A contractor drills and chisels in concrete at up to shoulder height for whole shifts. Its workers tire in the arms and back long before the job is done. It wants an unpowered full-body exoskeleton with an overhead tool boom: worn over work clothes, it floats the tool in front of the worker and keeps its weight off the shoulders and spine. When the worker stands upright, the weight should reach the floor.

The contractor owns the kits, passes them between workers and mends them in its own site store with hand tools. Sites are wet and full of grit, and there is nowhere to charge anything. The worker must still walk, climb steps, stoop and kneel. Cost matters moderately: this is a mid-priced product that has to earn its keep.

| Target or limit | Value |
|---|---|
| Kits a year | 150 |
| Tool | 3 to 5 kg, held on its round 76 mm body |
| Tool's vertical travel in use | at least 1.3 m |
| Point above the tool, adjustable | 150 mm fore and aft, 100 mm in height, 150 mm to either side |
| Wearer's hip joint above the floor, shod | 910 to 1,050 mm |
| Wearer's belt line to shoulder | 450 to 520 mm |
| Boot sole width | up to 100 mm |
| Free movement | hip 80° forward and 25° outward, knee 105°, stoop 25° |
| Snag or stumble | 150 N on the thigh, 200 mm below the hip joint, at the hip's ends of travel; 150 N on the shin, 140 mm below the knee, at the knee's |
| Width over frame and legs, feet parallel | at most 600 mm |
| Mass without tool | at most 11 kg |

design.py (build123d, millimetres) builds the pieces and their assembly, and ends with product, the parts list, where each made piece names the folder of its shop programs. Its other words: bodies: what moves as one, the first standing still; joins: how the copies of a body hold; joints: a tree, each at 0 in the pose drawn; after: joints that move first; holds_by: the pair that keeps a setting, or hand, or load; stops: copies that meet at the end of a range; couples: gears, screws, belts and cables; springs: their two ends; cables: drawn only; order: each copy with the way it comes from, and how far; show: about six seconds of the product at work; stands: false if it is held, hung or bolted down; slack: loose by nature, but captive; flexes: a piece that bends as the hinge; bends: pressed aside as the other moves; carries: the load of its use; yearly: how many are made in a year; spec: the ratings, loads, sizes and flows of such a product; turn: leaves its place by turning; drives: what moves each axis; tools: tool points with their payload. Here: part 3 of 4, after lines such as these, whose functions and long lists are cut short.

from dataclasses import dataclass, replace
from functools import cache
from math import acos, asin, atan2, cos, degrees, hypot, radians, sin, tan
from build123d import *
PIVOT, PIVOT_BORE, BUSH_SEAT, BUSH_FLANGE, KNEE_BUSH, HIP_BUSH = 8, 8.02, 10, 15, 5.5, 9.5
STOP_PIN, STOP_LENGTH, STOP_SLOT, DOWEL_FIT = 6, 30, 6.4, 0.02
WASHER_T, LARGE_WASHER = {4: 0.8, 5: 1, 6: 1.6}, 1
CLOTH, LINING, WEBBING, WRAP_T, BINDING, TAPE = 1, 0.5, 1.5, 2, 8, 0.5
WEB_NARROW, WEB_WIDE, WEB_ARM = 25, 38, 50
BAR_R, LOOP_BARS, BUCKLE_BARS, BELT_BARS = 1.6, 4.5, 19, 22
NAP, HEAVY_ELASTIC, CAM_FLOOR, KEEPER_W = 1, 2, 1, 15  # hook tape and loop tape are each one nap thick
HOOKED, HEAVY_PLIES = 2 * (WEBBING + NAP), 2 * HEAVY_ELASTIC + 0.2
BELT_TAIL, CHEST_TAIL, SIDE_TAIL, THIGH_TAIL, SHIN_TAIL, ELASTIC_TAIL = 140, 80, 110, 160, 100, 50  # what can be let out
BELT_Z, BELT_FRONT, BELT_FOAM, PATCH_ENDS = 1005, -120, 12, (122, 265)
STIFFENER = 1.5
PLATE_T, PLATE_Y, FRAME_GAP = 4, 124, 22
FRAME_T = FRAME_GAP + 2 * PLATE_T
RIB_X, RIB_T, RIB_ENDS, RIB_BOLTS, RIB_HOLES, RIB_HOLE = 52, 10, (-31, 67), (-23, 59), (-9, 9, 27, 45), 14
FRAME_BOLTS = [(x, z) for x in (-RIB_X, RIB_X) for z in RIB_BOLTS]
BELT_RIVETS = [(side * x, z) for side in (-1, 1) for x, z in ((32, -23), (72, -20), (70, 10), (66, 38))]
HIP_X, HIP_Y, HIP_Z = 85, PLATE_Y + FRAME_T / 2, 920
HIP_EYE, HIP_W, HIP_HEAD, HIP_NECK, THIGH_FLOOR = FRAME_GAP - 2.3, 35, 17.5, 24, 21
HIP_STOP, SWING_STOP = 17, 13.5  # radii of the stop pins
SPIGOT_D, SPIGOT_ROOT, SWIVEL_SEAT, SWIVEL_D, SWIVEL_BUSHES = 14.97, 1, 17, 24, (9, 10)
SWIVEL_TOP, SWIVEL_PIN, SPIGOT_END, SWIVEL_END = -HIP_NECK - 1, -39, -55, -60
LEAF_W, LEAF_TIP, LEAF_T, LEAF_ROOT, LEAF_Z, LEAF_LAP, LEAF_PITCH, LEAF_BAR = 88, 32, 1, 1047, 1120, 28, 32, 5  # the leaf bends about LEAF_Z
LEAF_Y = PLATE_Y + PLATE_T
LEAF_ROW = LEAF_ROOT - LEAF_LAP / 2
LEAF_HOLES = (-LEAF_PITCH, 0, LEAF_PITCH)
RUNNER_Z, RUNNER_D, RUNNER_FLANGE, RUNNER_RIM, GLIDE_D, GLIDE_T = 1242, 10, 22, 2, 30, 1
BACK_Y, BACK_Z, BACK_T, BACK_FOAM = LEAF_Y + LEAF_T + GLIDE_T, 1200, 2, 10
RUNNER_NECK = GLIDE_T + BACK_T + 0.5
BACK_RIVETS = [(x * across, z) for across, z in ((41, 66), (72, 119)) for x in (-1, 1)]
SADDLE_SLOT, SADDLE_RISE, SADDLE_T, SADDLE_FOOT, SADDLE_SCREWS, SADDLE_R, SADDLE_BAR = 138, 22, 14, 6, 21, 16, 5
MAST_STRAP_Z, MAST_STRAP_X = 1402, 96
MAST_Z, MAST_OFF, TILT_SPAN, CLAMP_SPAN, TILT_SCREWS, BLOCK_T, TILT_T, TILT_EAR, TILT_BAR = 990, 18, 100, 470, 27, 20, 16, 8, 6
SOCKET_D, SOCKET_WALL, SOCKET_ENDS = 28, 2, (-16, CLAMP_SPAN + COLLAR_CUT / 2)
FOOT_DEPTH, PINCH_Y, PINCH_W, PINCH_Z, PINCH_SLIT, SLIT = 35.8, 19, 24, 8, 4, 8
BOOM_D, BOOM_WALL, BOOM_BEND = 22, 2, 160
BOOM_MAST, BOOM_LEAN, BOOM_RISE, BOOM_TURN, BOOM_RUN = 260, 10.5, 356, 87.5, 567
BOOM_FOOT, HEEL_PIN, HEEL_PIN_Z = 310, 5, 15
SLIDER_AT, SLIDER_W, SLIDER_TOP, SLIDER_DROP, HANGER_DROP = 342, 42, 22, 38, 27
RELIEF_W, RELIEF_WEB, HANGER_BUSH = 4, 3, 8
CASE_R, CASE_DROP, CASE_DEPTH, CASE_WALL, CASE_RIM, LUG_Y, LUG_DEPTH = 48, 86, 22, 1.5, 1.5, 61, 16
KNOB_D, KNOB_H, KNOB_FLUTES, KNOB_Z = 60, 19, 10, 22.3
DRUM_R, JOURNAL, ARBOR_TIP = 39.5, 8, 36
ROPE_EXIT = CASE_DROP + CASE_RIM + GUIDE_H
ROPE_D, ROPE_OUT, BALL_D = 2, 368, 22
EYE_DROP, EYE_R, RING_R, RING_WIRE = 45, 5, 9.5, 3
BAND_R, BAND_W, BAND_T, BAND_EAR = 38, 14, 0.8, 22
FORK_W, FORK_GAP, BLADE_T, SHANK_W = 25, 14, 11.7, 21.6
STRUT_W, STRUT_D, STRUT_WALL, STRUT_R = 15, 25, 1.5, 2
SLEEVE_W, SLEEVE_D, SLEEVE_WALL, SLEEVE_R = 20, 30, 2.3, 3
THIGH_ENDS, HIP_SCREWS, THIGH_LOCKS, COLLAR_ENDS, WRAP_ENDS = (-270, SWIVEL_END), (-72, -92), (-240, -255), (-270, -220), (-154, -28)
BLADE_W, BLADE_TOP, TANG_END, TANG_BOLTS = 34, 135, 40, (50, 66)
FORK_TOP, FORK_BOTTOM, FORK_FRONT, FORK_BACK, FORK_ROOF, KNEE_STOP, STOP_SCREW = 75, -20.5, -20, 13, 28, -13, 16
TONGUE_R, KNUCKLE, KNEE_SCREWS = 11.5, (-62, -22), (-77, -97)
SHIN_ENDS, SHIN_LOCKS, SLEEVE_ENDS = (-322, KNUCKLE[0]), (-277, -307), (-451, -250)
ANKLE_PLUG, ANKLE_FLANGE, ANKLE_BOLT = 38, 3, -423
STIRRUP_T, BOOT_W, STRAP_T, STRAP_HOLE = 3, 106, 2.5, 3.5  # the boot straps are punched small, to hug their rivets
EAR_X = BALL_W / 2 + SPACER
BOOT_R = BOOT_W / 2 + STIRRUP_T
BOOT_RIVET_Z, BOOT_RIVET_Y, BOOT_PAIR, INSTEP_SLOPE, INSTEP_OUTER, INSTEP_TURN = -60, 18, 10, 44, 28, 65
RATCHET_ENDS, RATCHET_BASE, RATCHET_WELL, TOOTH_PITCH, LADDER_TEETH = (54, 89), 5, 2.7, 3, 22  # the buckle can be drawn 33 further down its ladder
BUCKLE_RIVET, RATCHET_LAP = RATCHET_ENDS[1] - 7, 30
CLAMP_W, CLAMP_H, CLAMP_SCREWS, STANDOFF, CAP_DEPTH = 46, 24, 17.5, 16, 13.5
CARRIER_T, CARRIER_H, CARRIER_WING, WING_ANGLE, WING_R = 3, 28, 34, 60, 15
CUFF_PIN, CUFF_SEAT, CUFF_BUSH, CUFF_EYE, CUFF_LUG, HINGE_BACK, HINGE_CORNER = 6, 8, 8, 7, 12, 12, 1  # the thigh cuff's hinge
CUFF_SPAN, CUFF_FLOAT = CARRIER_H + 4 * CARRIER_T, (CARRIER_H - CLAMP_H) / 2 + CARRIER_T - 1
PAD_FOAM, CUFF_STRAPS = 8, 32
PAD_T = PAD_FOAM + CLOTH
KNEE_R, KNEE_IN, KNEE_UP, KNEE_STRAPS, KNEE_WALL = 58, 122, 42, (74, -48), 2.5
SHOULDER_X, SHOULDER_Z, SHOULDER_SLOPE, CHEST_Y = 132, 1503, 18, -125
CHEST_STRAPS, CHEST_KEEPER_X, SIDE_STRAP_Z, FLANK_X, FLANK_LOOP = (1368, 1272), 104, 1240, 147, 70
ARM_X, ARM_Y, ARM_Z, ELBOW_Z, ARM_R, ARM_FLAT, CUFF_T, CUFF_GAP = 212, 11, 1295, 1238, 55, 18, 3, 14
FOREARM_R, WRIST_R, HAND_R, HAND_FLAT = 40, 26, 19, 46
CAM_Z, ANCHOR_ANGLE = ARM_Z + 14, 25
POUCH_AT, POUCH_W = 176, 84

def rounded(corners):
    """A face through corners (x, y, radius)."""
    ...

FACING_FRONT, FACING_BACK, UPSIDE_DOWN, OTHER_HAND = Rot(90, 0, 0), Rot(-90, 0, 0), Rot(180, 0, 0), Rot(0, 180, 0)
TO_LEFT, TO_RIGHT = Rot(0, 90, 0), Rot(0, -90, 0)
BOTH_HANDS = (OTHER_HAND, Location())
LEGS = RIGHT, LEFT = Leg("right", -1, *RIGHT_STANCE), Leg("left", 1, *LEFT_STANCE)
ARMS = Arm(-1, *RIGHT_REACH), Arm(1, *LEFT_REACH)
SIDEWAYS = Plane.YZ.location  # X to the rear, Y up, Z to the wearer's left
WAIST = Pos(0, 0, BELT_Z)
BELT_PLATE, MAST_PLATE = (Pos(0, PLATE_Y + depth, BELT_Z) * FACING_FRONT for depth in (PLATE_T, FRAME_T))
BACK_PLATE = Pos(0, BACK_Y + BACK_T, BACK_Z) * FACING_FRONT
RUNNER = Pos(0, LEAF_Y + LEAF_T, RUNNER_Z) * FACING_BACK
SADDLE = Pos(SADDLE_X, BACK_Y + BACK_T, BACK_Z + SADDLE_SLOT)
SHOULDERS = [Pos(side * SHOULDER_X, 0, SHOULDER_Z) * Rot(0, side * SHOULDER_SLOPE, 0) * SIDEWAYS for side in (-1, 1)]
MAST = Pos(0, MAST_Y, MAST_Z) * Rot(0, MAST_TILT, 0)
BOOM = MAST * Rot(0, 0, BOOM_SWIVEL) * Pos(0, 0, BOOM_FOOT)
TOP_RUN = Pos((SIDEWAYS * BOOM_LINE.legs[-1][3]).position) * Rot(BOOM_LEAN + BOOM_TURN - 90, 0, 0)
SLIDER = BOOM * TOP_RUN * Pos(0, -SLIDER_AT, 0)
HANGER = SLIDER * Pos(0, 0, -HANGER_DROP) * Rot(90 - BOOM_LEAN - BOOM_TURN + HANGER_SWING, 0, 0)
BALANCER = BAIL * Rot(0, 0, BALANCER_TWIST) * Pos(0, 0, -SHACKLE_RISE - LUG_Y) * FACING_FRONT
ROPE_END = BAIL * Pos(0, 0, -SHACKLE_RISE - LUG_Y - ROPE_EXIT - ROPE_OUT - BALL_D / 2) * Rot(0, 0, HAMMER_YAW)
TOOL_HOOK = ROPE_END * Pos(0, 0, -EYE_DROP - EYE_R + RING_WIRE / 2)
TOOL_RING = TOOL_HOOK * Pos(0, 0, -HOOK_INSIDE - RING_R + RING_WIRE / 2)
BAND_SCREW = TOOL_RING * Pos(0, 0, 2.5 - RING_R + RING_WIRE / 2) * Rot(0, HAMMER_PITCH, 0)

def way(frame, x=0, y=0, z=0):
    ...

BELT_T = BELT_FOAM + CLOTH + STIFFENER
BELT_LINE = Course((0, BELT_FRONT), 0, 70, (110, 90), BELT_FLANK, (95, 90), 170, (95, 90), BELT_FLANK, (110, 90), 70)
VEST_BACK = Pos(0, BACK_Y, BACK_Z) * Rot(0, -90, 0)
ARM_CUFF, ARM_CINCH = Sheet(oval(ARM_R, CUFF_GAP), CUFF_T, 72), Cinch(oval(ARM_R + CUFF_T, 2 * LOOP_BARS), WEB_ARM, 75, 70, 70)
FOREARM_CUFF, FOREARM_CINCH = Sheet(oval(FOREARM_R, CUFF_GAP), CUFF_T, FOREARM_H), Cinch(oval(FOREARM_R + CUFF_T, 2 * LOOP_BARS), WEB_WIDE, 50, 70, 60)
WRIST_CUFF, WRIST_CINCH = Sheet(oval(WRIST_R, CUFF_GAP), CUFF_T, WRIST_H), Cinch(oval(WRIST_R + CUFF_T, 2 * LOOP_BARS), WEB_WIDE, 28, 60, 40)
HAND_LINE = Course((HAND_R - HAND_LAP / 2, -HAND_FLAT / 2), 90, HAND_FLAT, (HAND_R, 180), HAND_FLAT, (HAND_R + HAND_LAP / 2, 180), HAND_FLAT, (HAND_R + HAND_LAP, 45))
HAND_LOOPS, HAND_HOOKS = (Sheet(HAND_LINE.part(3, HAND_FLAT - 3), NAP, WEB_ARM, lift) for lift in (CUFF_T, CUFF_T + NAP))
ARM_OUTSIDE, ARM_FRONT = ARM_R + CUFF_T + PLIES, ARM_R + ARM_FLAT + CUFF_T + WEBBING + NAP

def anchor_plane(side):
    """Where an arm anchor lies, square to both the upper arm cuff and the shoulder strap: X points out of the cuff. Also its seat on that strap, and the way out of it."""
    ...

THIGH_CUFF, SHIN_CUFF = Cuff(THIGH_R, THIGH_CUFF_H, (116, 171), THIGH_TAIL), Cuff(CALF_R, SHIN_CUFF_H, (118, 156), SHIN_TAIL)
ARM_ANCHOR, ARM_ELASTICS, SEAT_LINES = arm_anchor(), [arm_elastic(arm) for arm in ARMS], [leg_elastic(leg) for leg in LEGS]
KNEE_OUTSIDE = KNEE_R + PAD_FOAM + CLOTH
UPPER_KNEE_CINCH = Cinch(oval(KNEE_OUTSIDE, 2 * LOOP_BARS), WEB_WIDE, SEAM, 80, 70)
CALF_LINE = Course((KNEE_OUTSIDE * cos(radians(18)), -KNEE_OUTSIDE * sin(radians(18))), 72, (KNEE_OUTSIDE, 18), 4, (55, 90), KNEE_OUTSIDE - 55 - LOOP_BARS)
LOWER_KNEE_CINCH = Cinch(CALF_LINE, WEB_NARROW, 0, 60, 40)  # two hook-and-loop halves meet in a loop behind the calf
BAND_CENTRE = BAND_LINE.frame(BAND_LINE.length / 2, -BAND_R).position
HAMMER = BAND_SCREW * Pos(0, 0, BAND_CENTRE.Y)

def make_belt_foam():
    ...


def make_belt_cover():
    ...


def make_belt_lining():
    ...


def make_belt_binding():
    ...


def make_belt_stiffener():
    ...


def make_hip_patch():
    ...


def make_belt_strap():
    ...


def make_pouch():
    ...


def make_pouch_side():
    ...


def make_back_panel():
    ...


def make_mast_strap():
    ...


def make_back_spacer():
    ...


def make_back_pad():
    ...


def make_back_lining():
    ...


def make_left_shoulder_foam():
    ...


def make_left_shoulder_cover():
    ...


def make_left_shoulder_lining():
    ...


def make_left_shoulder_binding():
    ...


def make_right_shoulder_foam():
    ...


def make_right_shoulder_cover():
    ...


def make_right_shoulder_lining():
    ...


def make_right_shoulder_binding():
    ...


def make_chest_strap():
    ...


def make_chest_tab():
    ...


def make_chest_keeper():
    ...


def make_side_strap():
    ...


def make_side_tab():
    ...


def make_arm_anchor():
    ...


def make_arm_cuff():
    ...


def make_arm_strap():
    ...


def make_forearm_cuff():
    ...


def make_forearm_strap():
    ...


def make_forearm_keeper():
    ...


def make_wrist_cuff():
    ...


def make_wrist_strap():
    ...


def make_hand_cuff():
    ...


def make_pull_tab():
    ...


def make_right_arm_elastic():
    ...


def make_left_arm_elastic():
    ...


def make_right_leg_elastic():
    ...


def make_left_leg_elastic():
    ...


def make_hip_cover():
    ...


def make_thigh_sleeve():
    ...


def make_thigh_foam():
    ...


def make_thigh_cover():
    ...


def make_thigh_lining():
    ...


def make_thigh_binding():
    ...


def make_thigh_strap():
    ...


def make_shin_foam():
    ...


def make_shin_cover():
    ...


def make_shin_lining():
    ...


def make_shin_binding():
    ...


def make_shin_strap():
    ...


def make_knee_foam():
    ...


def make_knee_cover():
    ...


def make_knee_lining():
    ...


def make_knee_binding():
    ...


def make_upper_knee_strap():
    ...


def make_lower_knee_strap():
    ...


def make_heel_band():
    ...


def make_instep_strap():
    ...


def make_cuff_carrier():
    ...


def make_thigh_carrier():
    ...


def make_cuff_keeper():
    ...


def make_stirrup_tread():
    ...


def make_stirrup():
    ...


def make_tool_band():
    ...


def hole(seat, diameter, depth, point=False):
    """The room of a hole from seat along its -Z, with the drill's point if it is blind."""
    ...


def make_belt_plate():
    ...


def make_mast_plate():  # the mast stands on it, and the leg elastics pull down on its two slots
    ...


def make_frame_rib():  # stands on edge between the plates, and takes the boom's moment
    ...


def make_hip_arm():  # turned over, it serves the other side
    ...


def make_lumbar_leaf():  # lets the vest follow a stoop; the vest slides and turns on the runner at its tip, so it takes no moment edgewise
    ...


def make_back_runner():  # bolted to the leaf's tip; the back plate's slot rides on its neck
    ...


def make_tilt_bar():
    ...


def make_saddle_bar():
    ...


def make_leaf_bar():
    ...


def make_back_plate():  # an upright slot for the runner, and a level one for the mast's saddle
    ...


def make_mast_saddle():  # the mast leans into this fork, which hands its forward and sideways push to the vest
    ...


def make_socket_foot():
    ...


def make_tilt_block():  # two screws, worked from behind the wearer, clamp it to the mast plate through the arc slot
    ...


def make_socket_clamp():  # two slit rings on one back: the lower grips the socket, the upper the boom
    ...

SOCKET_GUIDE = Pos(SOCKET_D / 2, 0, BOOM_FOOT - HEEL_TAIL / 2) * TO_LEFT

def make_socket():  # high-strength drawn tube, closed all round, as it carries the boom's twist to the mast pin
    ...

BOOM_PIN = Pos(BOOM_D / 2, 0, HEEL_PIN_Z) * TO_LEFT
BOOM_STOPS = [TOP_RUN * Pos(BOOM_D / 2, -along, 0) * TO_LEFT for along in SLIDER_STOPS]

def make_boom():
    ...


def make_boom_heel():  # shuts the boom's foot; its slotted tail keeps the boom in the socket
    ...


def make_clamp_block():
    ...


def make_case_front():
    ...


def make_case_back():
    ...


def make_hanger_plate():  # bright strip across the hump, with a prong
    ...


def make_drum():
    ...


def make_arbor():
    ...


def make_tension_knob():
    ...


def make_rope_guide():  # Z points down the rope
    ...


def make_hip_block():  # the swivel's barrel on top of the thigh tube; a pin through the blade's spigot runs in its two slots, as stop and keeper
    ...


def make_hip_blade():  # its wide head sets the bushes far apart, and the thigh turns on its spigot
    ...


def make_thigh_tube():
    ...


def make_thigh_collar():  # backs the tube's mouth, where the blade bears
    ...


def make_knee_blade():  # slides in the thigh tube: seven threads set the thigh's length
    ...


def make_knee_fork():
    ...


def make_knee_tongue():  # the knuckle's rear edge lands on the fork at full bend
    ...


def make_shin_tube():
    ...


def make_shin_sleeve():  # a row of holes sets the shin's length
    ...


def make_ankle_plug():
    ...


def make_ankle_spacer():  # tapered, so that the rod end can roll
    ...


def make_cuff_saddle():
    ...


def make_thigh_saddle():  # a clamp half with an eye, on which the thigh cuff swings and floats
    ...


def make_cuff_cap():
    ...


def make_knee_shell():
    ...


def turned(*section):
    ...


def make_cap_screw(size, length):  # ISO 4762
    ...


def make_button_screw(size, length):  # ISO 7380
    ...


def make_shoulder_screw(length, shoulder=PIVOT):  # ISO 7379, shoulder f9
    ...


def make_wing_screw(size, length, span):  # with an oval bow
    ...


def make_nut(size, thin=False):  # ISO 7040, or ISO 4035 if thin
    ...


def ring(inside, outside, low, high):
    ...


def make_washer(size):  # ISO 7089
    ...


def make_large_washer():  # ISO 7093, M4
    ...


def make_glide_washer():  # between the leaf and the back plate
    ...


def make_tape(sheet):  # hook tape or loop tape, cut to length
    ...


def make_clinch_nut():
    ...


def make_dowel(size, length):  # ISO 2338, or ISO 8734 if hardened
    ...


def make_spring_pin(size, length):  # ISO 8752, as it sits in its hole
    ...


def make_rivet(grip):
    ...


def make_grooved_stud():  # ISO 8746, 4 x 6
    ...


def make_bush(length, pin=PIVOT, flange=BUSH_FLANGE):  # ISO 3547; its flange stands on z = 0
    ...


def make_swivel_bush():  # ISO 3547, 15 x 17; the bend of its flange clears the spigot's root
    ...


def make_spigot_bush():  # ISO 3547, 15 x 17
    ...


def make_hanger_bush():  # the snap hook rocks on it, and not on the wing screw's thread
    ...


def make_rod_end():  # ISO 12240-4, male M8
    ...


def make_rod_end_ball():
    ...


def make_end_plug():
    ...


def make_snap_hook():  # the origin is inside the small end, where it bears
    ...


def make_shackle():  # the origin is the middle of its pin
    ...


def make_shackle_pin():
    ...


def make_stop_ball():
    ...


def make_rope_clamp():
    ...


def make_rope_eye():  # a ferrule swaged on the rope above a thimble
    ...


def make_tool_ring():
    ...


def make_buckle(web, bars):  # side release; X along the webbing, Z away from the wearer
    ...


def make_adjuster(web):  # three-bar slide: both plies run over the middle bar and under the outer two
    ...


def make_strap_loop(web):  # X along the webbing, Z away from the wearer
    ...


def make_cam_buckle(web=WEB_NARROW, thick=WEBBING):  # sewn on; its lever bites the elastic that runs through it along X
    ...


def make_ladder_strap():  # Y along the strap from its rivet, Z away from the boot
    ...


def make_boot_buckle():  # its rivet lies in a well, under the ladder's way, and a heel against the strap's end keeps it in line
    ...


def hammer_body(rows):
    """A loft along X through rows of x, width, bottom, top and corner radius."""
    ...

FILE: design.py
@cache
def hammer_housing():
    """The motor's housing with its pistol grip, and the room of the rubber on the grip's back."""
    with BuildPart() as housing:
        with BuildSketch(Plane.XZ):
            add(rounded([(-110, 40, 10), (-150, 44, 14), (-146, 0, 30), (-170, -34, 24), (-172, -132, 14), (-122, -136, 14), (-128, -70, 40), (-104, -36, 14)]))
        extrude(amount=18, both=True)
        fillet(housing.edges().filter_by(Plane.XZ), 9)
        add(hammer_body([(-138, 44, -26, 41, 18), (-118, 66, -39, 43, 24), (-70, 70, -36, 42, 24), (-24, 76, -42, 42, 26), (-9, 78, -42, 41, 30)]))
    with BuildPart() as rubber:
        with BuildSketch(Plane.XZ):
            add(rounded([(-190, 30, 0), (-134, 26, 6), (-131, -12, 20), (-153, -42, 20), (-156, -108, 8), (-190, -112, 0)]))
        extrude(amount=40, both=True)
    return housing.part, rubber.part


def make_hammer_motor():
    housing, rubber = hammer_housing()
    with BuildPart() as motor:
        add(housing)
        add(rubber, mode=Mode.SUBTRACT)
        add(hole(Pos(9, 0, 0) * TO_LEFT, 2 * BAND_R + 0.06, 20))
        add(Pos(-131, 0, -139) * FACING_FRONT * ring(9, 15, -3, 3))  # eye for a wrist strap
        add(make_hammer_sleeve(), mode=Mode.SUBTRACT)
        with Locations(*[(-22, y, z) for y in (-39, 39) for z in (-18, -9, 0, 9, 18)]):
            Box(14, 10, 4, mode=Mode.SUBTRACT)  # cooling slots
        with Locations(*[(-112, y, 2) for y in (-34, 34)]):
            Box(11, 8, 28, mode=Mode.SUBTRACT)
            Box(7, 9, 12)  # reversing switch
        add([hole(Pos(-98, -36, z) * FACING_FRONT, 5, 5) for z in (-10, 14)], mode=Mode.SUBTRACT)  # screw wells
    return motor.part


def make_hammer_grip():
    housing, rubber = hammer_housing()
    with BuildPart() as grip:
        add(housing)
        add(rubber, mode=Mode.INTERSECT)
    return grip.part


def make_hammer_sleeve():
    with BuildPart() as sleeve:
        add(Pos(-155, 0, -130) * turned((0, 0), (7, 0), (7, -20), (4, -85), (0, -85)))
    return sleeve.part


def make_hammer_gearbox():
    with BuildPart() as gearbox:
        add(hammer_body([(9, 78, -42, 41, 28), (40, 72, -41, 41, 20), (98, 62, -36, 39, 18), (116, 50, -16, 37, 22)]))
        with BuildSketch(Plane.XZ.offset(30), Plane.XZ.offset(-45)):
            with Locations((60, -6)):
                RectangleRounded(66, 32, 9)
        extrude(amount=15, mode=Mode.SUBTRACT)
        with Locations(*[(54, y, 41) for y in (-12, -4, 4, 12)]):
            Box(76, 3, 7, mode=Mode.SUBTRACT)  # ribs along the top
    return gearbox.part


def make_hammer_chuck():  # with the side handle on the 43 mm collar
    with BuildPart() as chuck:
        add(Pos(116, 0, 11) * TO_LEFT * turned((0, 0), (25, 0), (25, 22), (21.5, 22), (21.5, 27), (23, 29), (22, 46), (17, 52), (16, 66), (12, 70), (5, 70), (5, 55), (0, 55)))
        add(Pos(129, 0, 11) * turned((0, -20), (10, -20), (11, -58), (25, -64), (25, -69), (15, -74), (17, -115), (15, -150), (19, -156), (17, -162), (0, -162)))
    return chuck.part


# ---------------------------------------------------------------- assembly
def placed(piece, *places):
    return [place * piece for group in places for place in ([group] if isinstance(group, Location) else group)]


PIN_SPANS = (FRAME_T, HIP_W, FORK_W)
PIN_ENDS = [pin * UPSIDE_DOWN * Pos(0, 0, span / 2) for leg in LEGS for pin, span in zip(leg.pins, PIN_SPANS)]
THIGH_CLAMPS, SHIN_CLAMPS = zip(*[leg.clamps for leg in LEGS])
CUFFS = [(frame, cuff) for leg in LEGS for frame, cuff in zip(leg.cuffs, (THIGH_CUFF, SHIN_CUFF))]
BOTH_STRAPS = (Pos(0, 0, CUFF_STRAPS), Pos(0, 0, -CUFF_STRAPS))
POUCH_PLACE = WAIST * BELT_LINE.seat(POUCH_AT, BELT_T + WEBBING) * TO_RIGHT
BAND_EARS = 2 * (BAND_CENTRE.X + BAND_T)
BOTH_FACES = (Location(), UPSIDE_DOWN)
COLLAR = MAST * Pos(0, 0, CLAMP_SPAN)
TILT_SEATS = [MAST * Pos(x, TILT_EAR - MAST_OFF, TILT_SPAN) * FACING_BACK for x in (-TILT_SCREWS, TILT_SCREWS)]
SADDLE_SEATS = [SADDLE * Pos(x, SADDLE_FOOT, 0) * FACING_BACK for x in (-SADDLE_SCREWS, SADDLE_SCREWS)]
ANCHORS = [anchor_plane(side)[0] for side in (-1, 1)]
CALF_STRAPS = [leg.knee_pad * Pos(0, 0, KNEE_STRAPS[1]) * hand for leg in LEGS for hand in BOTH_HANDS]
MAST_PIN = MAST * Pos(0, -MAST_OFF - PLATE_T, 0) * FACING_FRONT
BOOT_SEATS = [leg.boot * face(BOOT_R + STRAP_T, z * BOOT_PAIR, y * BOOT_RIVET_Y) for leg in LEGS for face in (leg.outer, leg.inner) for y, z in ((-1, 1), (1, 1), (1, -1))]
BUCKLE_SEATS = [leg.instep * Pos(RATCHET_BASE + STRAP_T - BOOT_R, BUCKLE_RIVET, 0) * TO_LEFT for leg in LEGS]


def closure(radius):
    """The seat of the loop that shuts a wrap."""
    return Pos(radius, 0, 0) * Rot(0, 0, 90) * FACING_FRONT


if __name__ == "__main__":
    assembly = Compound(children=[
        BELT_PLATE * make_belt_plate(),  # Belt plate-1
        MAST_PLATE * make_mast_plate(),  # Mast plate-1
        *placed(make_frame_rib(), [Pos(x, HIP_Y, BELT_Z) for x in (-RIB_X, RIB_X)]),  # Frame rib
        *placed(make_button_screw(5, 40), [BELT_PLATE * Pos(x, z, PLATE_T) for x, z in FRAME_BOLTS]),  # Frame bolt
        *placed(make_nut(5), [MAST_PLATE * Pos(x, z) * UPSIDE_DOWN for x, z in FRAME_BOLTS]),  # Frame nut
        Pos(0, LEAF_Y + LEAF_T, LEAF_ROOT) * FACING_FRONT * make_lumbar_leaf(),  # Lumbar leaf-1
        Pos(0, LEAF_Y + LEAF_T, LEAF_ROW) * FACING_BACK * make_leaf_bar(),  # Leaf bar-1
        *placed(make_button_screw(5, 10), [Pos(x, PLATE_Y, LEAF_ROW) * FACING_FRONT for x in LEAF_HOLES]),  # Leaf screw
        RUNNER * make_back_runner(),  # Back runner-1
        RUNNER * make_glide_washer(),  # Glide washer-1
        RUNNER * Pos(0, 0, -LEAF_T) * UPSIDE_DOWN * make_button_screw(5, 16),  # Runner screw-1

        RUNNER * Pos(0, 0, RUNNER_NECK + RUNNER_RIM) * make_nut(5),  # Runner nut-1
        WAIST * make_belt_foam(),  # Belt foam-1
        WAIST * make_belt_cover(),  # Belt cover-1
        WAIST * make_belt_lining(),  # Belt lining-1
        WAIST * make_belt_binding(),  # Belt binding-1
        WAIST * make_belt_stiffener(),  # Belt stiffener-1
        *placed(make_rivet(PLATE_T + STIFFENER + CLOTH + LARGE_WASHER), [BELT_PLATE * Pos(x, z) * UPSIDE_DOWN for x, z in BELT_RIVETS]),  # Belt rivet
        *placed(make_large_washer(), [BELT_PLATE * Pos(x, z, PLATE_T + STIFFENER + CLOTH) for x, z in BELT_RIVETS]),  # Belt washer
        *placed(make_hip_patch(), [WAIST * Pos(0, 0, 10) * hand for hand in BOTH_HANDS]),  # Hip patch
        *placed(make_belt_strap(), [WAIST * hand for hand in BOTH_HANDS]),  # Belt strap
        WAIST * BELT_LINE.seat(0, BELT_T) * make_buckle(WEB_WIDE, BELT_BARS),  # Belt buckle-1
        *placed(make_adjuster(WEB_WIDE), [WAIST * hand * BELT_LINE.seat(s, BELT_T) for hand in BOTH_HANDS for s in (56, 80)]),  # Belt adjuster
        POUCH_PLACE * make_pouch(),  # Pouch-1
        *placed(make_pouch_side(), [POUCH_PLACE * Pos(0, 0, z) * FACING_BACK for z in (-POUCH_W / 2, POUCH_W / 2 - WEBBING)]),  # Pouch side

        BACK_PLATE * make_back_plate(),  # Back plate-1
        VEST_BACK * make_back_panel(),  # Back panel-1
        VEST_BACK * make_back_spacer(),  # Back spacer-1
        VEST_BACK * make_back_pad(),  # Back pad-1
        VEST_BACK * make_back_lining(),  # Back lining-1
        *placed(make_rivet(BACK_T + CLOTH + WASHER_T[4]), [BACK_PLATE * Pos(x, z) * UPSIDE_DOWN for x, z in BACK_RIVETS]),  # Back rivet
        *placed(make_washer(4), [BACK_PLATE * Pos(x, z, BACK_T + CLOTH) for x, z in BACK_RIVETS]),  # Back washer
        SADDLE * make_mast_saddle(),  # Mast saddle-1
        SADDLE * Pos(0, -BACK_T, 0) * FACING_FRONT * make_saddle_bar(),  # Saddle bar-1
        *placed(make_washer(5), SADDLE_SEATS),  # Saddle washer
        *placed(make_cap_screw(5, 14), [seat * Pos(0, 0, WASHER_T[5]) for seat in SADDLE_SEATS]),  # Saddle screw
        Pos(0, 0, MAST_STRAP_Z) * make_mast_strap(),  # Mast strap-1
        SHOULDERS[0] * make_right_shoulder_foam(),  # Right shoulder foam-1
        SHOULDERS[0] * make_right_shoulder_cover(),  # Right shoulder cover-1
        SHOULDERS[0] * make_right_shoulder_lining(),  # Right shoulder lining-1
        SHOULDERS[0] * make_right_shoulder_binding(),  # Right shoulder binding-1
        SHOULDERS[1] * make_left_shoulder_foam(),  # Left shoulder foam-1
        SHOULDERS[1] * make_left_shoulder_cover(),  # Left shoulder cover-1
        SHOULDERS[1] * make_left_shoulder_lining(),  # Left shoulder lining-1
        SHOULDERS[1] * make_left_shoulder_binding(),  # Left shoulder binding-1
        *placed(make_chest_strap(), [Pos(0, 0, z) * OTHER_HAND for z in CHEST_STRAPS]),  # Chest strap
        *placed(make_chest_tab(), [Pos(0, 0, z) for z in CHEST_STRAPS]),  # Chest tab
        *placed(make_chest_keeper(), [Pos(x, CHEST_Y - PAD_T, CHEST_STRAPS[0]) * UPSIDE_DOWN * TO_LEFT for x in (-CHEST_KEEPER_X, CHEST_KEEPER_X)]),  # Chest keeper
        *placed(make_buckle(WEB_NARROW, BUCKLE_BARS), [Pos(0, CHEST_Y - PAD_T, z) * FACING_FRONT for z in CHEST_STRAPS]),  # Chest buckle
        *placed(make_adjuster(WEB_NARROW), [Pos(-38, CHEST_Y - PAD_T, z) * FACING_FRONT for z in CHEST_STRAPS]),  # Chest adjuster
        *placed(make_side_strap(), [Pos(0, 0, SIDE_STRAP_Z) * hand for hand in BOTH_HANDS]),  # Side strap
        *placed(make_side_tab(), [Pos(0, 0, SIDE_STRAP_Z) * hand for hand in BOTH_HANDS]),  # Side tab
        *placed(make_strap_loop(WEB_NARROW), [Pos(0, FLANK_LOOP, SIDE_STRAP_Z) * hand * closure(FLANK_X) for hand in BOTH_HANDS]),  # Side loop
        *placed(make_adjuster(WEB_NARROW), [Pos(0, FLANK_LOOP - 30, SIDE_STRAP_Z) * hand * closure(FLANK_X) for hand in BOTH_HANDS]),  # Side adjuster
        *placed(make_arm_anchor(), ANCHORS),  # Arm anchor
        *placed(make_cam_buckle(), [anchor * Rot(0, 0, 90) * FACING_FRONT for anchor in ANCHORS]),  # Anchor buckle
        *placed(make_arm_cuff(), [arm.upper for arm in ARMS]),  # Arm cuff
        *placed(make_arm_strap(), [arm.upper for arm in ARMS]),  # Arm strap
        *placed(make_tape(ARM_CINCH.hooks), [arm.upper for arm in ARMS]),  # Arm hook tape
        *placed(make_tape(ARM_CINCH.loops), [arm.upper for arm in ARMS]),  # Arm loop tape
        *placed(make_strap_loop(WEB_ARM), [arm.upper * closure(ARM_R + CUFF_T) for arm in ARMS]),  # Strap loop
        *placed(make_cam_buckle(), [arm.elbow * Pos(0, -ARM_FRONT, CAM_Z - ELBOW_Z) * FACING_FRONT * Rot(0, 0, 90) for arm in ARMS]),  # Cam buckle
        ARMS[0].elbow * SIDEWAYS * make_right_arm_elastic(),  # Right arm elastic-1
        ARMS[1].elbow * SIDEWAYS * make_left_arm_elastic(),  # Left arm elastic-1
        *placed(make_forearm_cuff(), [arm.forearm for arm in ARMS]),  # Forearm cuff
        *placed(make_forearm_strap(), [arm.forearm for arm in ARMS]),  # Forearm strap
        *placed(make_tape(FOREARM_CINCH.hooks), [arm.forearm for arm in ARMS]),  # Forearm hook tape
        *placed(make_tape(FOREARM_CINCH.loops), [arm.forearm for arm in ARMS]),  # Forearm loop tape
        *placed(make_forearm_keeper(), [arm.keeper for arm in ARMS]),  # Forearm keeper
        *placed(make_strap_loop(WEB_WIDE), [arm.forearm * closure(FOREARM_R + CUFF_T) for arm in ARMS]),  # Forearm loop
        *placed(make_wrist_cuff(), [arm.wrist for arm in ARMS]),  # Wrist cuff
        *placed(make_wrist_strap(), [arm.wrist for arm in ARMS]),  # Wrist strap
        *placed(make_tape(WRIST_CINCH.hooks), [arm.wrist for arm in ARMS]),  # Wrist hook tape
        *placed(make_tape(WRIST_CINCH.loops), [arm.wrist for arm in ARMS]),  # Wrist loop tape
        *placed(make_strap_loop(WEB_WIDE), [arm.wrist * closure(WRIST_R + CUFF_T) for arm in ARMS]),  # Wrist loop
        *placed(make_hand_cuff(), [arm.hand for arm in ARMS]),  # Hand cuff
        *placed(make_tape(HAND_HOOKS), [arm.hand for arm in ARMS]),  # Hand hook tape
        *placed(make_tape(HAND_LOOPS), [arm.hand for arm in ARMS]),  # Hand loop tape
        *placed(make_pull_tab(), [arm.hand * HAND_LINE.frame(HAND_LINE.legs[4][0] + HAND_FLAT / 2, CUFF_T) * Rot(0, -arm.side * 40, 0) * Pos(-17, 0) for arm in ARMS]),  # Pull tab

        MAST * make_socket(),  # Socket-1
        MAST * make_socket_foot(),  # Socket foot-1
        MAST_PIN * make_shoulder_screw(40),  # Mast pin-1
        MAST_PIN * UPSIDE_DOWN * Pos(0, 0, 40) * make_washer(6),  # Mast washer-1
        MAST_PIN * UPSIDE_DOWN * Pos(0, 0, 40 + WASHER_T[6]) * make_nut(6),  # Mast nut-1
        MAST * Pos(0, 0, TILT_SPAN) * make_tilt_block(),  # Tilt block-1
        *placed(make_washer(6), TILT_SEATS),  # Tilt washer
        *placed(make_cap_screw(6, 20), [seat * Pos(0, 0, WASHER_T[6]) for seat in TILT_SEATS]),  # Tilt screw
        MAST * Pos(0, -MAST_OFF - PLATE_T, TILT_SPAN) * FACING_FRONT * make_tilt_bar(),  # Tilt bar-1
        COLLAR * make_socket_clamp(),  # Socket clamp-1
        *placed(make_cap_screw(5, 25), [COLLAR * Pos(PINCH_W / 2, PINCH_Y, z) * TO_LEFT for z in (PINCH_Z, -PINCH_Z)]),  # Pinch screw
        BOOM * make_boom(),  # Boom-1
        BOOM * make_boom_heel(),  # Boom heel-1
        BOOM * BOOM_PIN * make_spring_pin(HEEL_PIN, BOOM_D),  # Heel pin-1
        MAST * SOCKET_GUIDE * make_cap_screw(5, 35),  # Guide screw-1
        MAST * SOCKET_GUIDE * UPSIDE_DOWN * Pos(0, 0, SOCKET_D) * make_nut(5),  # Guide nut-1
        *placed(make_grooved_stud(), [BOOM * seat for seat in BOOM_STOPS]),  # Boom stop
        BOOM * TOP_RUN * Pos(0, -BOOM_RUN, 0) * FACING_FRONT * make_end_plug(),  # End plug-1
        SLIDER * FACING_FRONT * make_clamp_block(),  # Clamp block-1
        SLIDER * Pos(SLIDER_W / 2, 0, -HANGER_DROP) * TO_LEFT * make_wing_screw(6, 40, 38),  # Wing screw-1
        HANGER * TO_LEFT * make_hanger_bush(),  # Hanger bush-1
        *placed(make_snap_hook(), HANGER * Pos(0, 0, HANGER_BUSH / 2), TOOL_HOOK),  # Snap hook

        BALANCER * Pos(0, LUG_Y, 0) * make_shackle(),  # Shackle-1
        BALANCER * Pos(0, LUG_Y, 0) * make_shackle_pin(),  # Shackle pin-1
        BALANCER * make_case_front(),  # Case front-1
        BALANCER * make_case_back(),  # Case back-1
        BALANCER * Pos(0, LUG_Y, LUG_DEPTH) * make_hanger_plate(),  # Hanger plate-1
        BALANCER * Pos(0, -ROPE_EXIT, 0) * FACING_FRONT * make_rope_guide(),  # Rope guide-1
        BALANCER * make_arbor(),  # Arbor-1
        BALANCER * Pos(0, 0, KNOB_Z) * make_tension_knob(),  # Tension knob-1
        BALANCER * Pos(0, 0, KNOB_Z + KNOB_H - 1) * make_button_screw(4, 12),  # Knob screw-1
        BALANCER * make_drum(),  # Drum-1
        ROPE_END * make_stop_ball(),  # Stop ball-1
        ROPE_END * Pos(0, 0, -BALL_D / 2) * make_rope_clamp(),  # Rope clamp-1
        ROPE_END * Pos(0, 0, -EYE_DROP) * make_rope_eye(),  # Rope eye-1
        TOOL_RING * make_tool_ring(),  # Tool ring-1
        BAND_SCREW * Pos(0, -BAND_CENTRE.X, 0) * SIDEWAYS * make_tool_band(),  # Tool band-1
        BAND_SCREW * Pos(0, -BAND_EARS / 2, 0) * FACING_FRONT * make_wing_screw(5, 20, 26),  # Band screw-1
        BAND_SCREW * Pos(0, BAND_EARS / 2, 0) * FACING_BACK * make_nut(5),  # Band nut-1
        HAMMER * make_hammer_motor(),  # Hammer motor-1
        HAMMER * make_hammer_grip(),  # Hammer grip-1
        HAMMER * make_hammer_sleeve(),  # Hammer sleeve-1
        HAMMER * make_hammer_gearbox(),  # Hammer gearbox-1
        HAMMER * make_hammer_chuck(),  # Hammer chuck-1

        *placed(make_hip_arm(), [leg.arm * hand for leg, hand in zip(LEGS, BOTH_HANDS)]),  # Hip arm
        *placed(make_hip_block(), [leg.thigh for leg in LEGS]),  # Hip block
        *placed(make_swivel_bush(), [leg.thigh * Pos(0, 0, SWIVEL_TOP) for leg in LEGS]),  # Swivel bush
        *placed(make_spigot_bush(), [leg.thigh * Pos(0, 0, SPIGOT_END) for leg in LEGS]),  # Spigot bush
        *placed(make_dowel(STOP_PIN, STOP_LENGTH), [leg.arm * Pos(leg.side * HIP_STOP, STOP_LENGTH / 2, 0) * FACING_FRONT for leg in LEGS]),  # Abduction stop
        *placed(make_dowel(STOP_PIN, SWIVEL_D), [leg.blade * Pos(0, SWIVEL_D / 2, SWIVEL_PIN) * FACING_FRONT for leg in LEGS]),  # Rotation stop
        *placed(make_dowel(STOP_PIN, STOP_LENGTH), [leg.fork * leg.outer(-STOP_LENGTH / 2, y=SWING_STOP) for leg in LEGS]),  # Flexion stop
        *placed(make_shoulder_screw(FRAME_T), [leg.pins[0] * Pos(0, 0, FRAME_T / 2) for leg in LEGS]),  # Abduction pin
        *placed(make_shoulder_screw(HIP_W), [leg.pins[1] * Pos(0, 0, HIP_W / 2) for leg in LEGS]),  # Hip screw
        *placed(make_shoulder_screw(FORK_W), [leg.pins[2] * Pos(0, 0, FORK_W / 2) for leg in LEGS]),  # Pivot screw
        *placed(make_washer(6), PIN_ENDS),  # Pivot washer
        *placed(make_nut(6), [end * Pos(0, 0, WASHER_T[6]) for end in PIN_ENDS]),  # Pivot nut
        *placed(make_bush(HIP_BUSH), [pin * face * Pos(0, 0, HIP_EYE / 2) for leg in LEGS for pin in leg.pins[:2] for face in BOTH_FACES]),  # Block bush
        *placed(make_bush(KNEE_BUSH), [leg.pins[2] * face * Pos(0, 0, BLADE_T / 2) for leg in LEGS for face in BOTH_FACES]),  # Pivot bush
        *placed(make_hip_cover(), [leg.fork * FACING_FRONT for leg in LEGS]),  # Hip cover
        *placed(make_hip_blade(), [leg.blade for leg in LEGS]),  # Hip blade
        *placed(make_thigh_tube(), [leg.thigh * leg.turned for leg in LEGS]),  # Thigh tube
        *placed(make_thigh_collar(), [leg.thigh * leg.turned for leg in LEGS]),  # Thigh collar
        *placed(make_button_screw(5, 12), [leg.thigh * leg.outer(width / 2, z) for leg in LEGS for width, row in ((STRUT_W, HIP_SCREWS), (SLEEVE_W, THIGH_LOCKS)) for z in row]),  # Thigh screw
        *placed(make_thigh_sleeve(), [leg.thigh * Pos(0, 0, sum(WRAP_ENDS) / 2) for leg in LEGS]),  # Thigh sleeve
        *placed(make_knee_blade(), [leg.knee * leg.turned for leg in LEGS]),  # Knee blade
        *placed(make_knee_fork(), [leg.knee for leg in LEGS]),  # Knee fork
        *placed(make_cap_screw(5, 35), [leg.knee * leg.outer(FORK_W / 2, z) for leg in LEGS for z in TANG_BOLTS]),  # Fork bolt
        *placed(make_nut(5), [leg.knee * leg.inner(FORK_W / 2, z) for leg in LEGS for z in TANG_BOLTS]),  # Fork nut
        *placed(make_button_screw(8, STOP_SCREW), [leg.knee * Pos(0, -TONGUE_R - STOP_SCREW, KNEE_STOP) * FACING_FRONT for leg in LEGS]),  # Knee stop
        *placed(make_nut(8, True), [leg.knee * Pos(0, FORK_FRONT, KNEE_STOP) * FACING_FRONT for leg in LEGS]),  # Knee stop nut
        *placed(make_knee_tongue(), [leg.shin for leg in LEGS]),  # Knee tongue
        *placed(make_shin_tube(), [leg.shin * leg.turned for leg in LEGS]),  # Shin tube
        *placed(make_button_screw(5, 12), [leg.shin * leg.outer(STRUT_W / 2, z) for leg in LEGS for z in KNEE_SCREWS]),  # Shin screw
        *placed(make_shin_sleeve(), [leg.shin for leg in LEGS]),  # Shin sleeve
        *placed(make_button_screw(5, 40), [leg.shin * Pos(0, -SLEEVE_D / 2, z) * FACING_FRONT for leg in LEGS for z in (*SHIN_LOCKS, ANKLE_BOLT)]),  # Sleeve bolt
        *placed(make_nut(5), [leg.shin * Pos(0, SLEEVE_D / 2, z) * FACING_BACK for leg in LEGS for z in (*SHIN_LOCKS, ANKLE_BOLT)]),  # Sleeve nut
        *placed(make_ankle_plug(), [leg.shin * Pos(0, 0, SLEEVE_ENDS[0]) for leg in LEGS]),  # Ankle plug
        *placed(make_nut(8, True), [leg.shin * Pos(0, 0, SLEEVE_ENDS[0] - ANKLE_FLANGE) * UPSIDE_DOWN for leg in LEGS]),  # Rod end nut
        *placed(make_rod_end(), [leg.ankle for leg in LEGS]),  # Rod end
        *placed(make_rod_end_ball(), [leg.foot * TO_LEFT for leg in LEGS]),  # Rod end ball
        *placed(make_ankle_spacer(), [leg.foot * face(-EAR_X) for leg in LEGS for face in (leg.outer, leg.inner)]),  # Ankle spacer
        *placed(make_button_screw(8, 40), [leg.foot * leg.inner(EAR_X + STIRRUP_T) for leg in LEGS]),  # Ankle bolt
        *placed(make_nut(8), [leg.foot * leg.outer(EAR_X) for leg in LEGS]),  # Ankle nut
        *placed(make_stirrup(), [leg.foot * leg.turned * FACING_FRONT for leg in LEGS]),  # Stirrup
        *placed(make_stirrup_tread(), [leg.foot * leg.turned * FACING_FRONT for leg in LEGS]),  # Stirrup tread
        *placed(make_heel_band(), [leg.boot for leg in LEGS]),  # Heel band
        *placed(make_instep_strap(), [leg.instep for leg in LEGS]),  # Instep strap
        *placed(make_ladder_strap(), [leg.instep * Pos(-BOOT_R, 0, 0) * TO_RIGHT for leg in LEGS]),  # Ladder strap
        *placed(make_boot_buckle(), [leg.instep * Pos(-BOOT_R, 0, 0) * TO_RIGHT for leg in LEGS]),  # Boot buckle
        *placed(make_large_washer(), BOOT_SEATS),  # Boot washer
        *placed(make_rivet(STIRRUP_T + STRAP_T + LARGE_WASHER), [seat * Pos(0, 0, LARGE_WASHER) for seat in BOOT_SEATS]),  # Boot rivet
        *placed(make_large_washer(), BUCKLE_SEATS),  # Buckle washer
        *placed(make_rivet(RATCHET_BASE - RATCHET_WELL + STRAP_T + LARGE_WASHER), [seat * Pos(0, 0, LARGE_WASHER) for seat in BUCKLE_SEATS]),  # Buckle rivet

        *placed(make_thigh_saddle(), THIGH_CLAMPS),  # Thigh saddle
        *placed(make_button_screw(5, 25), [clamp * Pos(-CAP_DEPTH, y, 0) * TO_RIGHT for clamp in THIGH_CLAMPS for y in (-CLAMP_SCREWS, CLAMP_SCREWS)]),  # Clamp screw
        *placed(make_bush(CUFF_BUSH, CUFF_PIN, 2 * CUFF_PIN), [leg.cuff_pin * face * Pos(0, 0, CLAMP_H / 2) for leg in LEGS for face in BOTH_FACES]),  # Cuff bush
        *placed(make_thigh_carrier(), [leg.cuffs[0] for leg in LEGS]),  # Thigh carrier
        *placed(make_shoulder_screw(CUFF_SPAN, CUFF_PIN), [leg.cuff_pin * Pos(0, 0, CUFF_SPAN / 2) for leg in LEGS]),  # Cuff pin
        *placed(make_washer(5), [leg.cuff_pin * UPSIDE_DOWN * Pos(0, 0, CUFF_SPAN / 2) for leg in LEGS]),  # Cuff pin washer
        *placed(make_nut(5), [leg.cuff_pin * UPSIDE_DOWN * Pos(0, 0, CUFF_SPAN / 2 + WASHER_T[5]) for leg in LEGS]),  # Cuff pin nut
        *placed(make_cuff_saddle(), SHIN_CLAMPS),  # Cuff saddle
        *placed(make_cuff_cap(), [clamp * OTHER_HAND for leg in LEGS for clamp in leg.clamps]),  # Cuff cap
        *placed(make_button_screw(5, 35), [clamp * Pos(-CAP_DEPTH, y, 0) * TO_RIGHT for clamp in SHIN_CLAMPS for y in (-CLAMP_SCREWS, CLAMP_SCREWS)]),  # Cuff screw
        *placed(make_cuff_carrier(), [leg.cuffs[1] for leg in LEGS]),  # Cuff carrier
        *placed(make_clinch_nut(), [clamp * Pos(STANDOFF + CARRIER_T, y, 0) * TO_LEFT for clamp in SHIN_CLAMPS for y in (-CLAMP_SCREWS, CLAMP_SCREWS)]),  # Clinch nut
        *placed(make_rivet(CARRIER_T + CLOTH + WASHER_T[4]), [frame * seat for frame, cuff in CUFFS for seat in cuff.rivets]),  # Cuff rivet
        *placed(make_washer(4), [frame * seat * Pos(0, 0, -CARRIER_T - CLOTH) * UPSIDE_DOWN for frame, cuff in CUFFS for seat in cuff.rivets]),  # Cuff washer
        *placed(make_cuff_keeper(), [frame * cuff.keeper for frame, cuff in CUFFS]),  # Cuff keeper
        *placed(make_thigh_foam(), [leg.cuffs[0] for leg in LEGS]),  # Thigh foam
        *placed(make_thigh_cover(), [leg.cuffs[0] for leg in LEGS]),  # Thigh cover
        *placed(make_thigh_lining(), [leg.cuffs[0] for leg in LEGS]),  # Thigh lining
        *placed(make_thigh_binding(), [leg.cuffs[0] for leg in LEGS]),  # Thigh binding
        *placed(make_thigh_strap(), [leg.cuffs[0] * level for leg in LEGS for level in BOTH_STRAPS[::-leg.side]]),  # Thigh strap
        *placed(make_buckle(WEB_NARROW, BUCKLE_BARS), [leg.cuffs[0] * level * THIGH_CUFF.buckle for leg in LEGS for level in BOTH_STRAPS[::-leg.side]]),  # Thigh buckle
        *placed(make_adjuster(WEB_NARROW), [leg.cuffs[0] * level * THIGH_CUFF.slide for leg in LEGS for level in BOTH_STRAPS[::-leg.side]]),  # Thigh adjuster
        *placed(make_shin_foam(), [leg.cuffs[1] for leg in LEGS]),  # Shin foam
        *placed(make_shin_cover(), [leg.cuffs[1] for leg in LEGS]),  # Shin cover
        *placed(make_shin_lining(), [leg.cuffs[1] for leg in LEGS]),  # Shin lining
        *placed(make_shin_binding(), [leg.cuffs[1] for leg in LEGS]),  # Shin binding
        *placed(make_shin_strap(), [leg.cuffs[1] * level for leg in LEGS for level in BOTH_STRAPS[::-leg.side]]),  # Shin strap
        *placed(make_buckle(WEB_NARROW, BUCKLE_BARS), [leg.cuffs[1] * level * SHIN_CUFF.buckle for leg in LEGS for level in BOTH_STRAPS[::-leg.side]]),  # Shin buckle
        RIGHT.elastic * make_right_leg_elastic(),  # Right leg elastic-1
        LEFT.elastic * make_left_leg_elastic(),  # Left leg elastic-1
        *placed(make_cam_buckle(WEB_WIDE, HEAVY_PLIES), [leg.elastic * line.seat(ELASTIC_TAIL, -CAM_FLOOR) for leg, line in zip(LEGS, SEAT_LINES)]),  # Elastic buckle
        *placed(make_knee_foam(), [leg.knee_pad for leg in LEGS]),  # Knee foam
        *placed(make_knee_cover(), [leg.knee_pad for leg in LEGS]),  # Knee cover
        *placed(make_knee_lining(), [leg.knee_pad for leg in LEGS]),  # Knee lining
        *placed(make_knee_binding(), [leg.knee_pad for leg in LEGS]),  # Knee binding
        *placed(make_knee_shell(), [leg.knee_pad for leg in LEGS]),  # Knee shell
        *placed(make_upper_knee_strap(), [leg.knee_strap for leg in LEGS]),  # Upper knee strap
        *placed(make_tape(UPPER_KNEE_CINCH.hooks), [leg.knee_strap for leg in LEGS]),  # Upper knee hook tape
        *placed(make_tape(UPPER_KNEE_CINCH.loops), [leg.knee_strap for leg in LEGS]),  # Upper knee loop tape
        *placed(make_strap_loop(WEB_WIDE), [leg.knee_strap * closure(KNEE_OUTSIDE) for leg in LEGS]),  # Upper knee loop
        *placed(make_lower_knee_strap(), CALF_STRAPS),  # Lower knee strap
        *placed(make_tape(LOWER_KNEE_CINCH.hooks), CALF_STRAPS),  # Lower knee hook tape
        *placed(make_tape(LOWER_KNEE_CINCH.loops), CALF_STRAPS),  # Lower knee loop tape
        *placed(make_strap_loop(WEB_NARROW), [leg.knee_pad * CALF_LINE.seat(CALF_LINE.length + LOOP_BARS, z=KNEE_STRAPS[1]) for leg in LEGS]),  # Lower knee loop
    ])


# ---------------------------------------------------------------- product
def made(material, finish, *names, **words):
    return {name: {"folder": name.lower().replace(" ", "_"), "material": material, "finish": finish, **words} for name in names}


def bought(article, finish, *names, **words):
    return {name: {"bought": article, "finish": finish, **words} for name in names}


def thread(size, pitch, start, end, male=True):
    return [{"male": male, "d": size, "pitch": pitch, "from": [0, 0, start], "to": [0, 0, end]}]


def copies(*names, each=1, side=1):
    """The copies of these pieces; of paired ones, those of the right (1) or left (2) side."""
    return [f"{name}-{(side - 1) * each + k + 1}" for name in names for k in range(each)]


def put(what, frame=Location(), x=0, y=0, z=0, travel=50):
    return {"put": [what] if isinstance(what, str) else what, "from": way(frame, x, y, z), "travel": travel}


def first(what):
    return {"put": [what]}


def wrap(*what):
    # soft goods are sewn on the bench, then laid round or threaded where they stay
    return [{"put": [copy], "in_place": "wound"} for copy in what]


def pad_copies(name, side=1):
    return copies(f"{name} cover", f"{name} foam", f"{name} lining", f"{name} binding", side=side)


def pad_joins(name, side=1):
    cover, foam, lining, binding = pad_copies(name, side)
    return [[foam, cover, "glue"], [lining, foam, "glue"], [binding, cover, "sew"], [binding, lining, "sew"]]


def tape(metres, *names):
    return bought(f"binding tape 25 mm, {metres} m", "#161618 fabric", *names, material="fabric", grams=round(7 * metres))


def hook_and_loop(name, hooks, loops):
    """The two sew-on tapes of one closure."""
    return {f"{name} {kind} tape": {"bought": f"sew-on {kind} tape {sheet.outline} mm, {sheet.course.length:.0f} mm long", "finish": "#161618 fabric", "material": "fabric",
                                    "grams": round(0.0003 * sheet.outline * sheet.course.length, 1)} for kind, sheet in (("hook", hooks), ("loop", loops))}


def tapes(*closures, side=1):
    return copies(*(f"{name} {kind} tape" for name in closures for kind in ("loop", "hook")), side=side)


def about(limits, pose):
    return [limit - pose for limit in limits]


BLACK, STEEL, DARK = "#1d1d20 anodised aluminium", "stainless steel", "blackened steel"
UNIT = "spring balancer 3 to 5 kg, 1.5 m of rope, with self-locking adjuster, fall catch and end stop"
CINCHES = {"Arm": ARM_CINCH, "Forearm": FOREARM_CINCH, "Wrist": WRIST_CINCH, "Upper knee": UPPER_KNEE_CINCH, "Lower knee": LOWER_KNEE_CINCH}

PIECES = {
    **made("aluminium 6061-T6", BLACK, "Belt plate", "Frame rib", "Hip arm", "Socket foot", "Tilt block", "Socket clamp", "Boom heel", "Clamp block",
           "Hip block", "Hip blade", "Thigh tube", "Knee blade", "Knee tongue", "Shin tube", "Ankle plug", "Thigh saddle", "Cuff saddle", "Cuff cap"),
    **made("aluminium 6061-T6", BLACK, "Knee fork", threads=[{"male": False, "d": 8, "pitch": 1.25, "from": [0, FORK_FRONT, KNEE_STOP], "to": [0, -FORK_BACK, KNEE_STOP]}]),
    **made("aluminium 6063-T6", BLACK, "Thigh collar", "Shin sleeve"),
    **made("aluminium 7075-T6", BLACK, "Back plate", "Mast plate", "Socket"),
    **made("aluminium 5052-H32", BLACK, "Cuff carrier", "Thigh carrier"),
    **made("stainless steel 304", STEEL, "Boom"),
    **made("stainless steel 304", STEEL, "Tool band", flexible=True),
    **made("alloy steel 42CrMo4", "zinc steel", "Ankle spacer"),  # bar bought quenched and tempered
    **made("structural steel S355", "#1d1d20 paint", "Stirrup"),
    **made("mild steel S235", "zinc steel", "Leaf bar", "Tilt bar", "Saddle bar"),
    **made("brass C360", "brass", "Back runner"),
    **made("PA12", "#141416 plastic", "Mast saddle"),
    **made("rubber NBR", "black rubber", "Stirrup tread"),
    **made("stainless spring steel 301", STEEL, "Lumbar leaf"),
    **made("PP", "#141416 plastic", "Knee shell"),
    **made("PP", "#141416 plastic", "Belt stiffener", flexible=True),
    **made("fabric", "black rubber", "Heel band", "Instep strap"),  # polyester belting coated with polyurethane
    **made("rubber NR", "#161618 fabric", "Mast strap", "Left arm elastic", "Right arm elastic", "Left leg elastic", "Right leg elastic"),  # rubber threads woven into webbing, cut as they lie
    **made("foam", "#1a1a1c foam", "Belt foam", "Back spacer", "Back pad", "Left shoulder foam", "Right shoulder foam", "Thigh foam", "Shin foam", "Knee foam"),
    **made("fabric", "#38373c fabric", "Belt cover", "Back panel", "Left shoulder cover", "Right shoulder cover", "Thigh cover", "Shin cover", "Knee cover",
           "Arm cuff", "Forearm cuff", "Wrist cuff", "Hand cuff", "Hip cover", "Thigh sleeve", "Pouch", "Pouch side", "Hip patch", "Chest keeper"),
    **made("fabric", "#232326 fabric", "Belt lining", "Back lining", "Left shoulder lining", "Right shoulder lining", "Thigh lining", "Shin lining", "Knee lining"),
    **made("fabric", "#161618 fabric", "Belt strap", "Chest strap", "Chest tab", "Side strap", "Side tab", "Arm anchor", "Forearm keeper", "Cuff keeper",
           "Arm strap", "Forearm strap", "Wrist strap", "Thigh strap", "Shin strap", "Upper knee strap", "Lower knee strap"),
    **made("fabric", "#d8202c fabric", "Pull tab"),
    **tape(2.1, "Belt binding"), **tape(1.4, "Left shoulder binding", "Right shoulder binding"), **tape(1.2, "Thigh binding"), **tape(1.1, "Shin binding"), **tape(0.8, "Knee binding"),
    **hook_and_loop("Hand", HAND_HOOKS, HAND_LOOPS),
    **{name: words for closure, cinch in CINCHES.items() for name, words in hook_and_loop(closure, cinch.hooks, cinch.loops).items()},
    **bought("ISO7380 M5x10", STEEL, "Leaf screw"),
    **bought("ISO7380 M5x12", DARK, "Thigh screw", "Shin screw"),
    **bought("ISO7380 M5x16", STEEL, "Runner screw"),
    **bought("ISO7380 M5x25", DARK, "Clamp screw"),
    **bought("ISO7380 M5x35", DARK, "Cuff screw"),
    **bought("ISO7380 M5x40", STEEL, "Frame bolt", "Sleeve bolt"),
    **bought("ISO7380 M8x16", STEEL, "Knee stop"),
    **bought("ISO7380 M8x40", DARK, "Ankle bolt"),
    **bought("ISO4762 M6x20", STEEL, "Tilt screw"),
    **bought("ISO4762 M5x14", STEEL, "Saddle screw"),
    **bought("round-head grooved pin ISO 8746 4 x 6", STEEL, "Boom stop", material="stainless steel 303", grams=1),
    **bought("slotted spring pin ISO 8752 5 x 22", STEEL, "Heel pin", material="stainless spring steel 301", grams=2),
    **bought("ISO4762 M5x25", STEEL, "Pinch screw"),
    **bought("ISO4762 M5x35", STEEL, "Fork bolt", "Guide screw"),
    **bought("ISO7040 M5", STEEL, "Frame nut", "Band nut", "Fork nut", "Sleeve nut", "Runner nut", "Cuff pin nut", "Guide nut"),
    **bought("ISO7040 M6", DARK, "Mast nut", "Pivot nut"),
    **bought("ISO7040 M8", DARK, "Ankle nut"),
    **bought("ISO4035 M8", DARK, "Rod end nut", "Knee stop nut"),
    **bought("ISO7089 M4", STEEL, "Back washer", "Cuff washer"),
    **bought("ISO7089 M5", STEEL, "Saddle washer", "Cuff pin washer"),
    **bought("PTFE washer 10.2 x 30 x 1", "white plastic", "Glide washer", material="PTFE", grams=1.4),
    **bought("ISO7089 M6", STEEL, "Mast washer", "Tilt washer", "Pivot washer"),
    **bought("large washer ISO 7093 M4", DARK, "Belt washer", "Boot washer", "Buckle washer", material="steel", grams=0.8),
    **bought("hardened dowel ISO 8734 6 x 30", "steel", "Abduction stop", "Flexion stop", material="bearing steel 100Cr6", grams=6.6),
    **bought("hardened dowel ISO 8734 6 x 24", "steel", "Rotation stop", material="bearing steel 100Cr6", grams=5.3),
    **bought("CLINCH M5", "zinc steel", "Clinch nut"),
    **bought("RIVET 4x3.8", STEEL, "Back rivet"),
    **bought("RIVET 4x4.8", STEEL, "Cuff rivet"),
    **bought("RIVET 4x5.8", STEEL, "Buckle rivet"),
    **bought("RIVET 4x6.5", STEEL, "Boot rivet"),
    **bought("RIVET 4x7.5", STEEL, "Belt rivet"),
    **bought("shoulder screw ISO 7379 8 x 25, M6", DARK, "Pivot screw", material="steel", grams=17, threads=thread(6, 1, -25, -36)),
    **bought("shoulder screw ISO 7379 8 x 30, M6", DARK, "Abduction pin", material="steel", grams=19, threads=thread(6, 1, -30, -41)),
    **bought("shoulder screw ISO 7379 8 x 35, M6", DARK, "Hip screw", material="steel", grams=21, threads=thread(6, 1, -35, -46)),
    **bought("shoulder screw ISO 7379 8 x 40, M6", DARK, "Mast pin", material="steel", grams=23, threads=thread(6, 1, -40, -51)),
    **bought("wing screw M6 x 40 with oval bow and locking patch", STEEL, "Wing screw", material="stainless steel 304", grams=16, threads=thread(6, 1, 0, -40)),
    **bought("wing screw M5 x 20 with oval bow", STEEL, "Band screw", material="stainless steel 304", grams=8, threads=thread(5, 0.8, 0, -20)),
    **bought("shoulder screw 6 x 40, M5", DARK, "Cuff pin", material="steel", grams=12, threads=thread(5, 0.8, -40, -49.5)),
    **bought("flanged bush ISO 3547 15 x 17 x 9, steel-backed PTFE", "zinc steel", "Swivel bush", material="steel", grams=4.8),
    **bought("plain bush ISO 3547 15 x 17 x 10, steel-backed PTFE", "zinc steel", "Spigot bush", material="steel", grams=3.8),
    **bought("flanged bush ISO 3547 6 x 8 x 8, steel-backed PTFE", "zinc steel", "Cuff bush", material="steel", grams=1.8),
    **bought("flanged bush ISO 3547 8 x 10 x 9.5, steel-backed PTFE", "zinc steel", "Block bush", material="steel", grams=2.8),
    **bought("flanged bush ISO 3547 8 x 10 x 5.5, steel-backed PTFE", "zinc steel", "Pivot bush", material="steel", grams=1.9),
    **bought("plain bush ISO 3547 6 x 8 x 6, steel-backed PTFE", "zinc steel", "Hanger bush", material="steel", grams=1),
    **bought("rod end ISO 12240-4 male M8", DARK, "Rod end", material="steel", grams=25, threads=thread(8, 1.25, 17, 42)),
    **bought("rod end ISO 12240-4 male M8", STEEL, "Rod end ball", material="steel", grams=10),
    **bought("ribbed tube plug 22 x 2", "black plastic", "End plug", material="LDPE", grams=3),
    **bought("snap hook DIN 5299 C 6 x 60", STEEL, "Snap hook", material="stainless steel 316", grams=27),
    **bought(UNIT, "#141416 paint", "Case front", "Case back", material="steel", grams=125),
    **bought(UNIT, "light grey plastic", "Drum", material="PA6", grams=320),
    **bought(UNIT, "zinc steel", "Arbor", material="steel", grams=30, threads=thread(4, 0.7, ARBOR_TIP, ARBOR_TIP - 9, False)),
    **bought(UNIT, "#141416 plastic", "Tension knob", material="PA6", grams=30),
    **bought(UNIT, STEEL, "Knob screw", material="steel", grams=2, threads=thread(4, 0.7, 0, -12)),
    **bought(UNIT, "zinc steel", "Hanger plate", material="steel", grams=4),
    **bought(UNIT, "black plastic", "Rope guide", material="PA6", grams=6),
    **bought("the balancer's own bail, 4 mm wire, jaw 15.6", STEEL, "Shackle", material="steel", grams=11, threads=thread(4, 0.7, -7.8, -12.2, False)),
    **bought("the balancer's own bail, 4 mm wire, jaw 15.6", STEEL, "Shackle pin", material="steel", grams=4, threads=thread(4, 0.7, -7.8, -LUG_DEPTH)),
    **bought("the balancer's own rope end, 2 mm, with stop ball, clamp and thimble eye", "black plastic", "Stop ball", material="rubber", grams=6),
    **bought("the balancer's own rope end, 2 mm, with stop ball, clamp and thimble eye", "black plastic", "Rope clamp", material="PA6", grams=3),
    **bought("the balancer's own rope end, 2 mm, with stop ball, clamp and thimble eye", DARK, "Rope eye", material="steel", grams=6),
    **bought("welded ring 3 x 16", STEEL, "Tool ring", material="stainless steel 316", grams=4),
    **bought("side-release buckle 25 mm", "black plastic", "Chest buckle", "Thigh buckle", "Shin buckle", material="acetal (POM)", grams=9),
    **bought("quick-release buckle 38 mm", DARK, "Belt buckle", material="aluminium 7075-T6", grams=38),
    **bought("three-bar slide 38 mm", STEEL, "Belt adjuster", material="stainless steel 304", grams=7),
    **bought("three-bar slide 25 mm", "black plastic", "Chest adjuster", "Side adjuster", "Thigh adjuster", material="acetal (POM)", grams=1),
    **bought("strap loop 50 mm", "black plastic", "Strap loop", material="acetal (POM)", grams=2),
    **bought("strap loop 38 mm", "black plastic", "Forearm loop", "Wrist loop", "Upper knee loop", material="acetal (POM)", grams=1.2),
    **bought("strap loop 25 mm", "black plastic", "Side loop", "Lower knee loop", material="acetal (POM)", grams=0.9),
    **bought("sew-on cam buckle clip 25 mm", "black plastic", "Cam buckle", "Anchor buckle", material="acetal (POM)", grams=5),
    **bought("sew-on cam buckle clip 38 mm", "black plastic", "Elastic buckle", material="acetal (POM)", grams=9),
    **bought("ratchet buckle with ladder strap 18 mm", "black plastic", "Ladder strap", material="PA6", grams=3),
    **bought("ratchet buckle with ladder strap 18 mm", "black plastic", "Boot buckle", material="PA6-GF30", grams=14),
    **bought("rotary hammer 780 W", "#0a9bb0 plastic", "Hammer motor", material="PA6-GF30", grams=1240, prop=True),
    **bought("rotary hammer 780 W", "black rubber", "Hammer grip", "Hammer sleeve", material="TPE", grams=30, prop=True),
    **bought("rotary hammer 780 W", "#55595b plastic", "Hammer gearbox", material="PA6-GF30", grams=1200, prop=True),
    **bought("rotary hammer 780 W", "black plastic", "Hammer chuck", material="PA6-GF30", grams=500, prop=True),
}
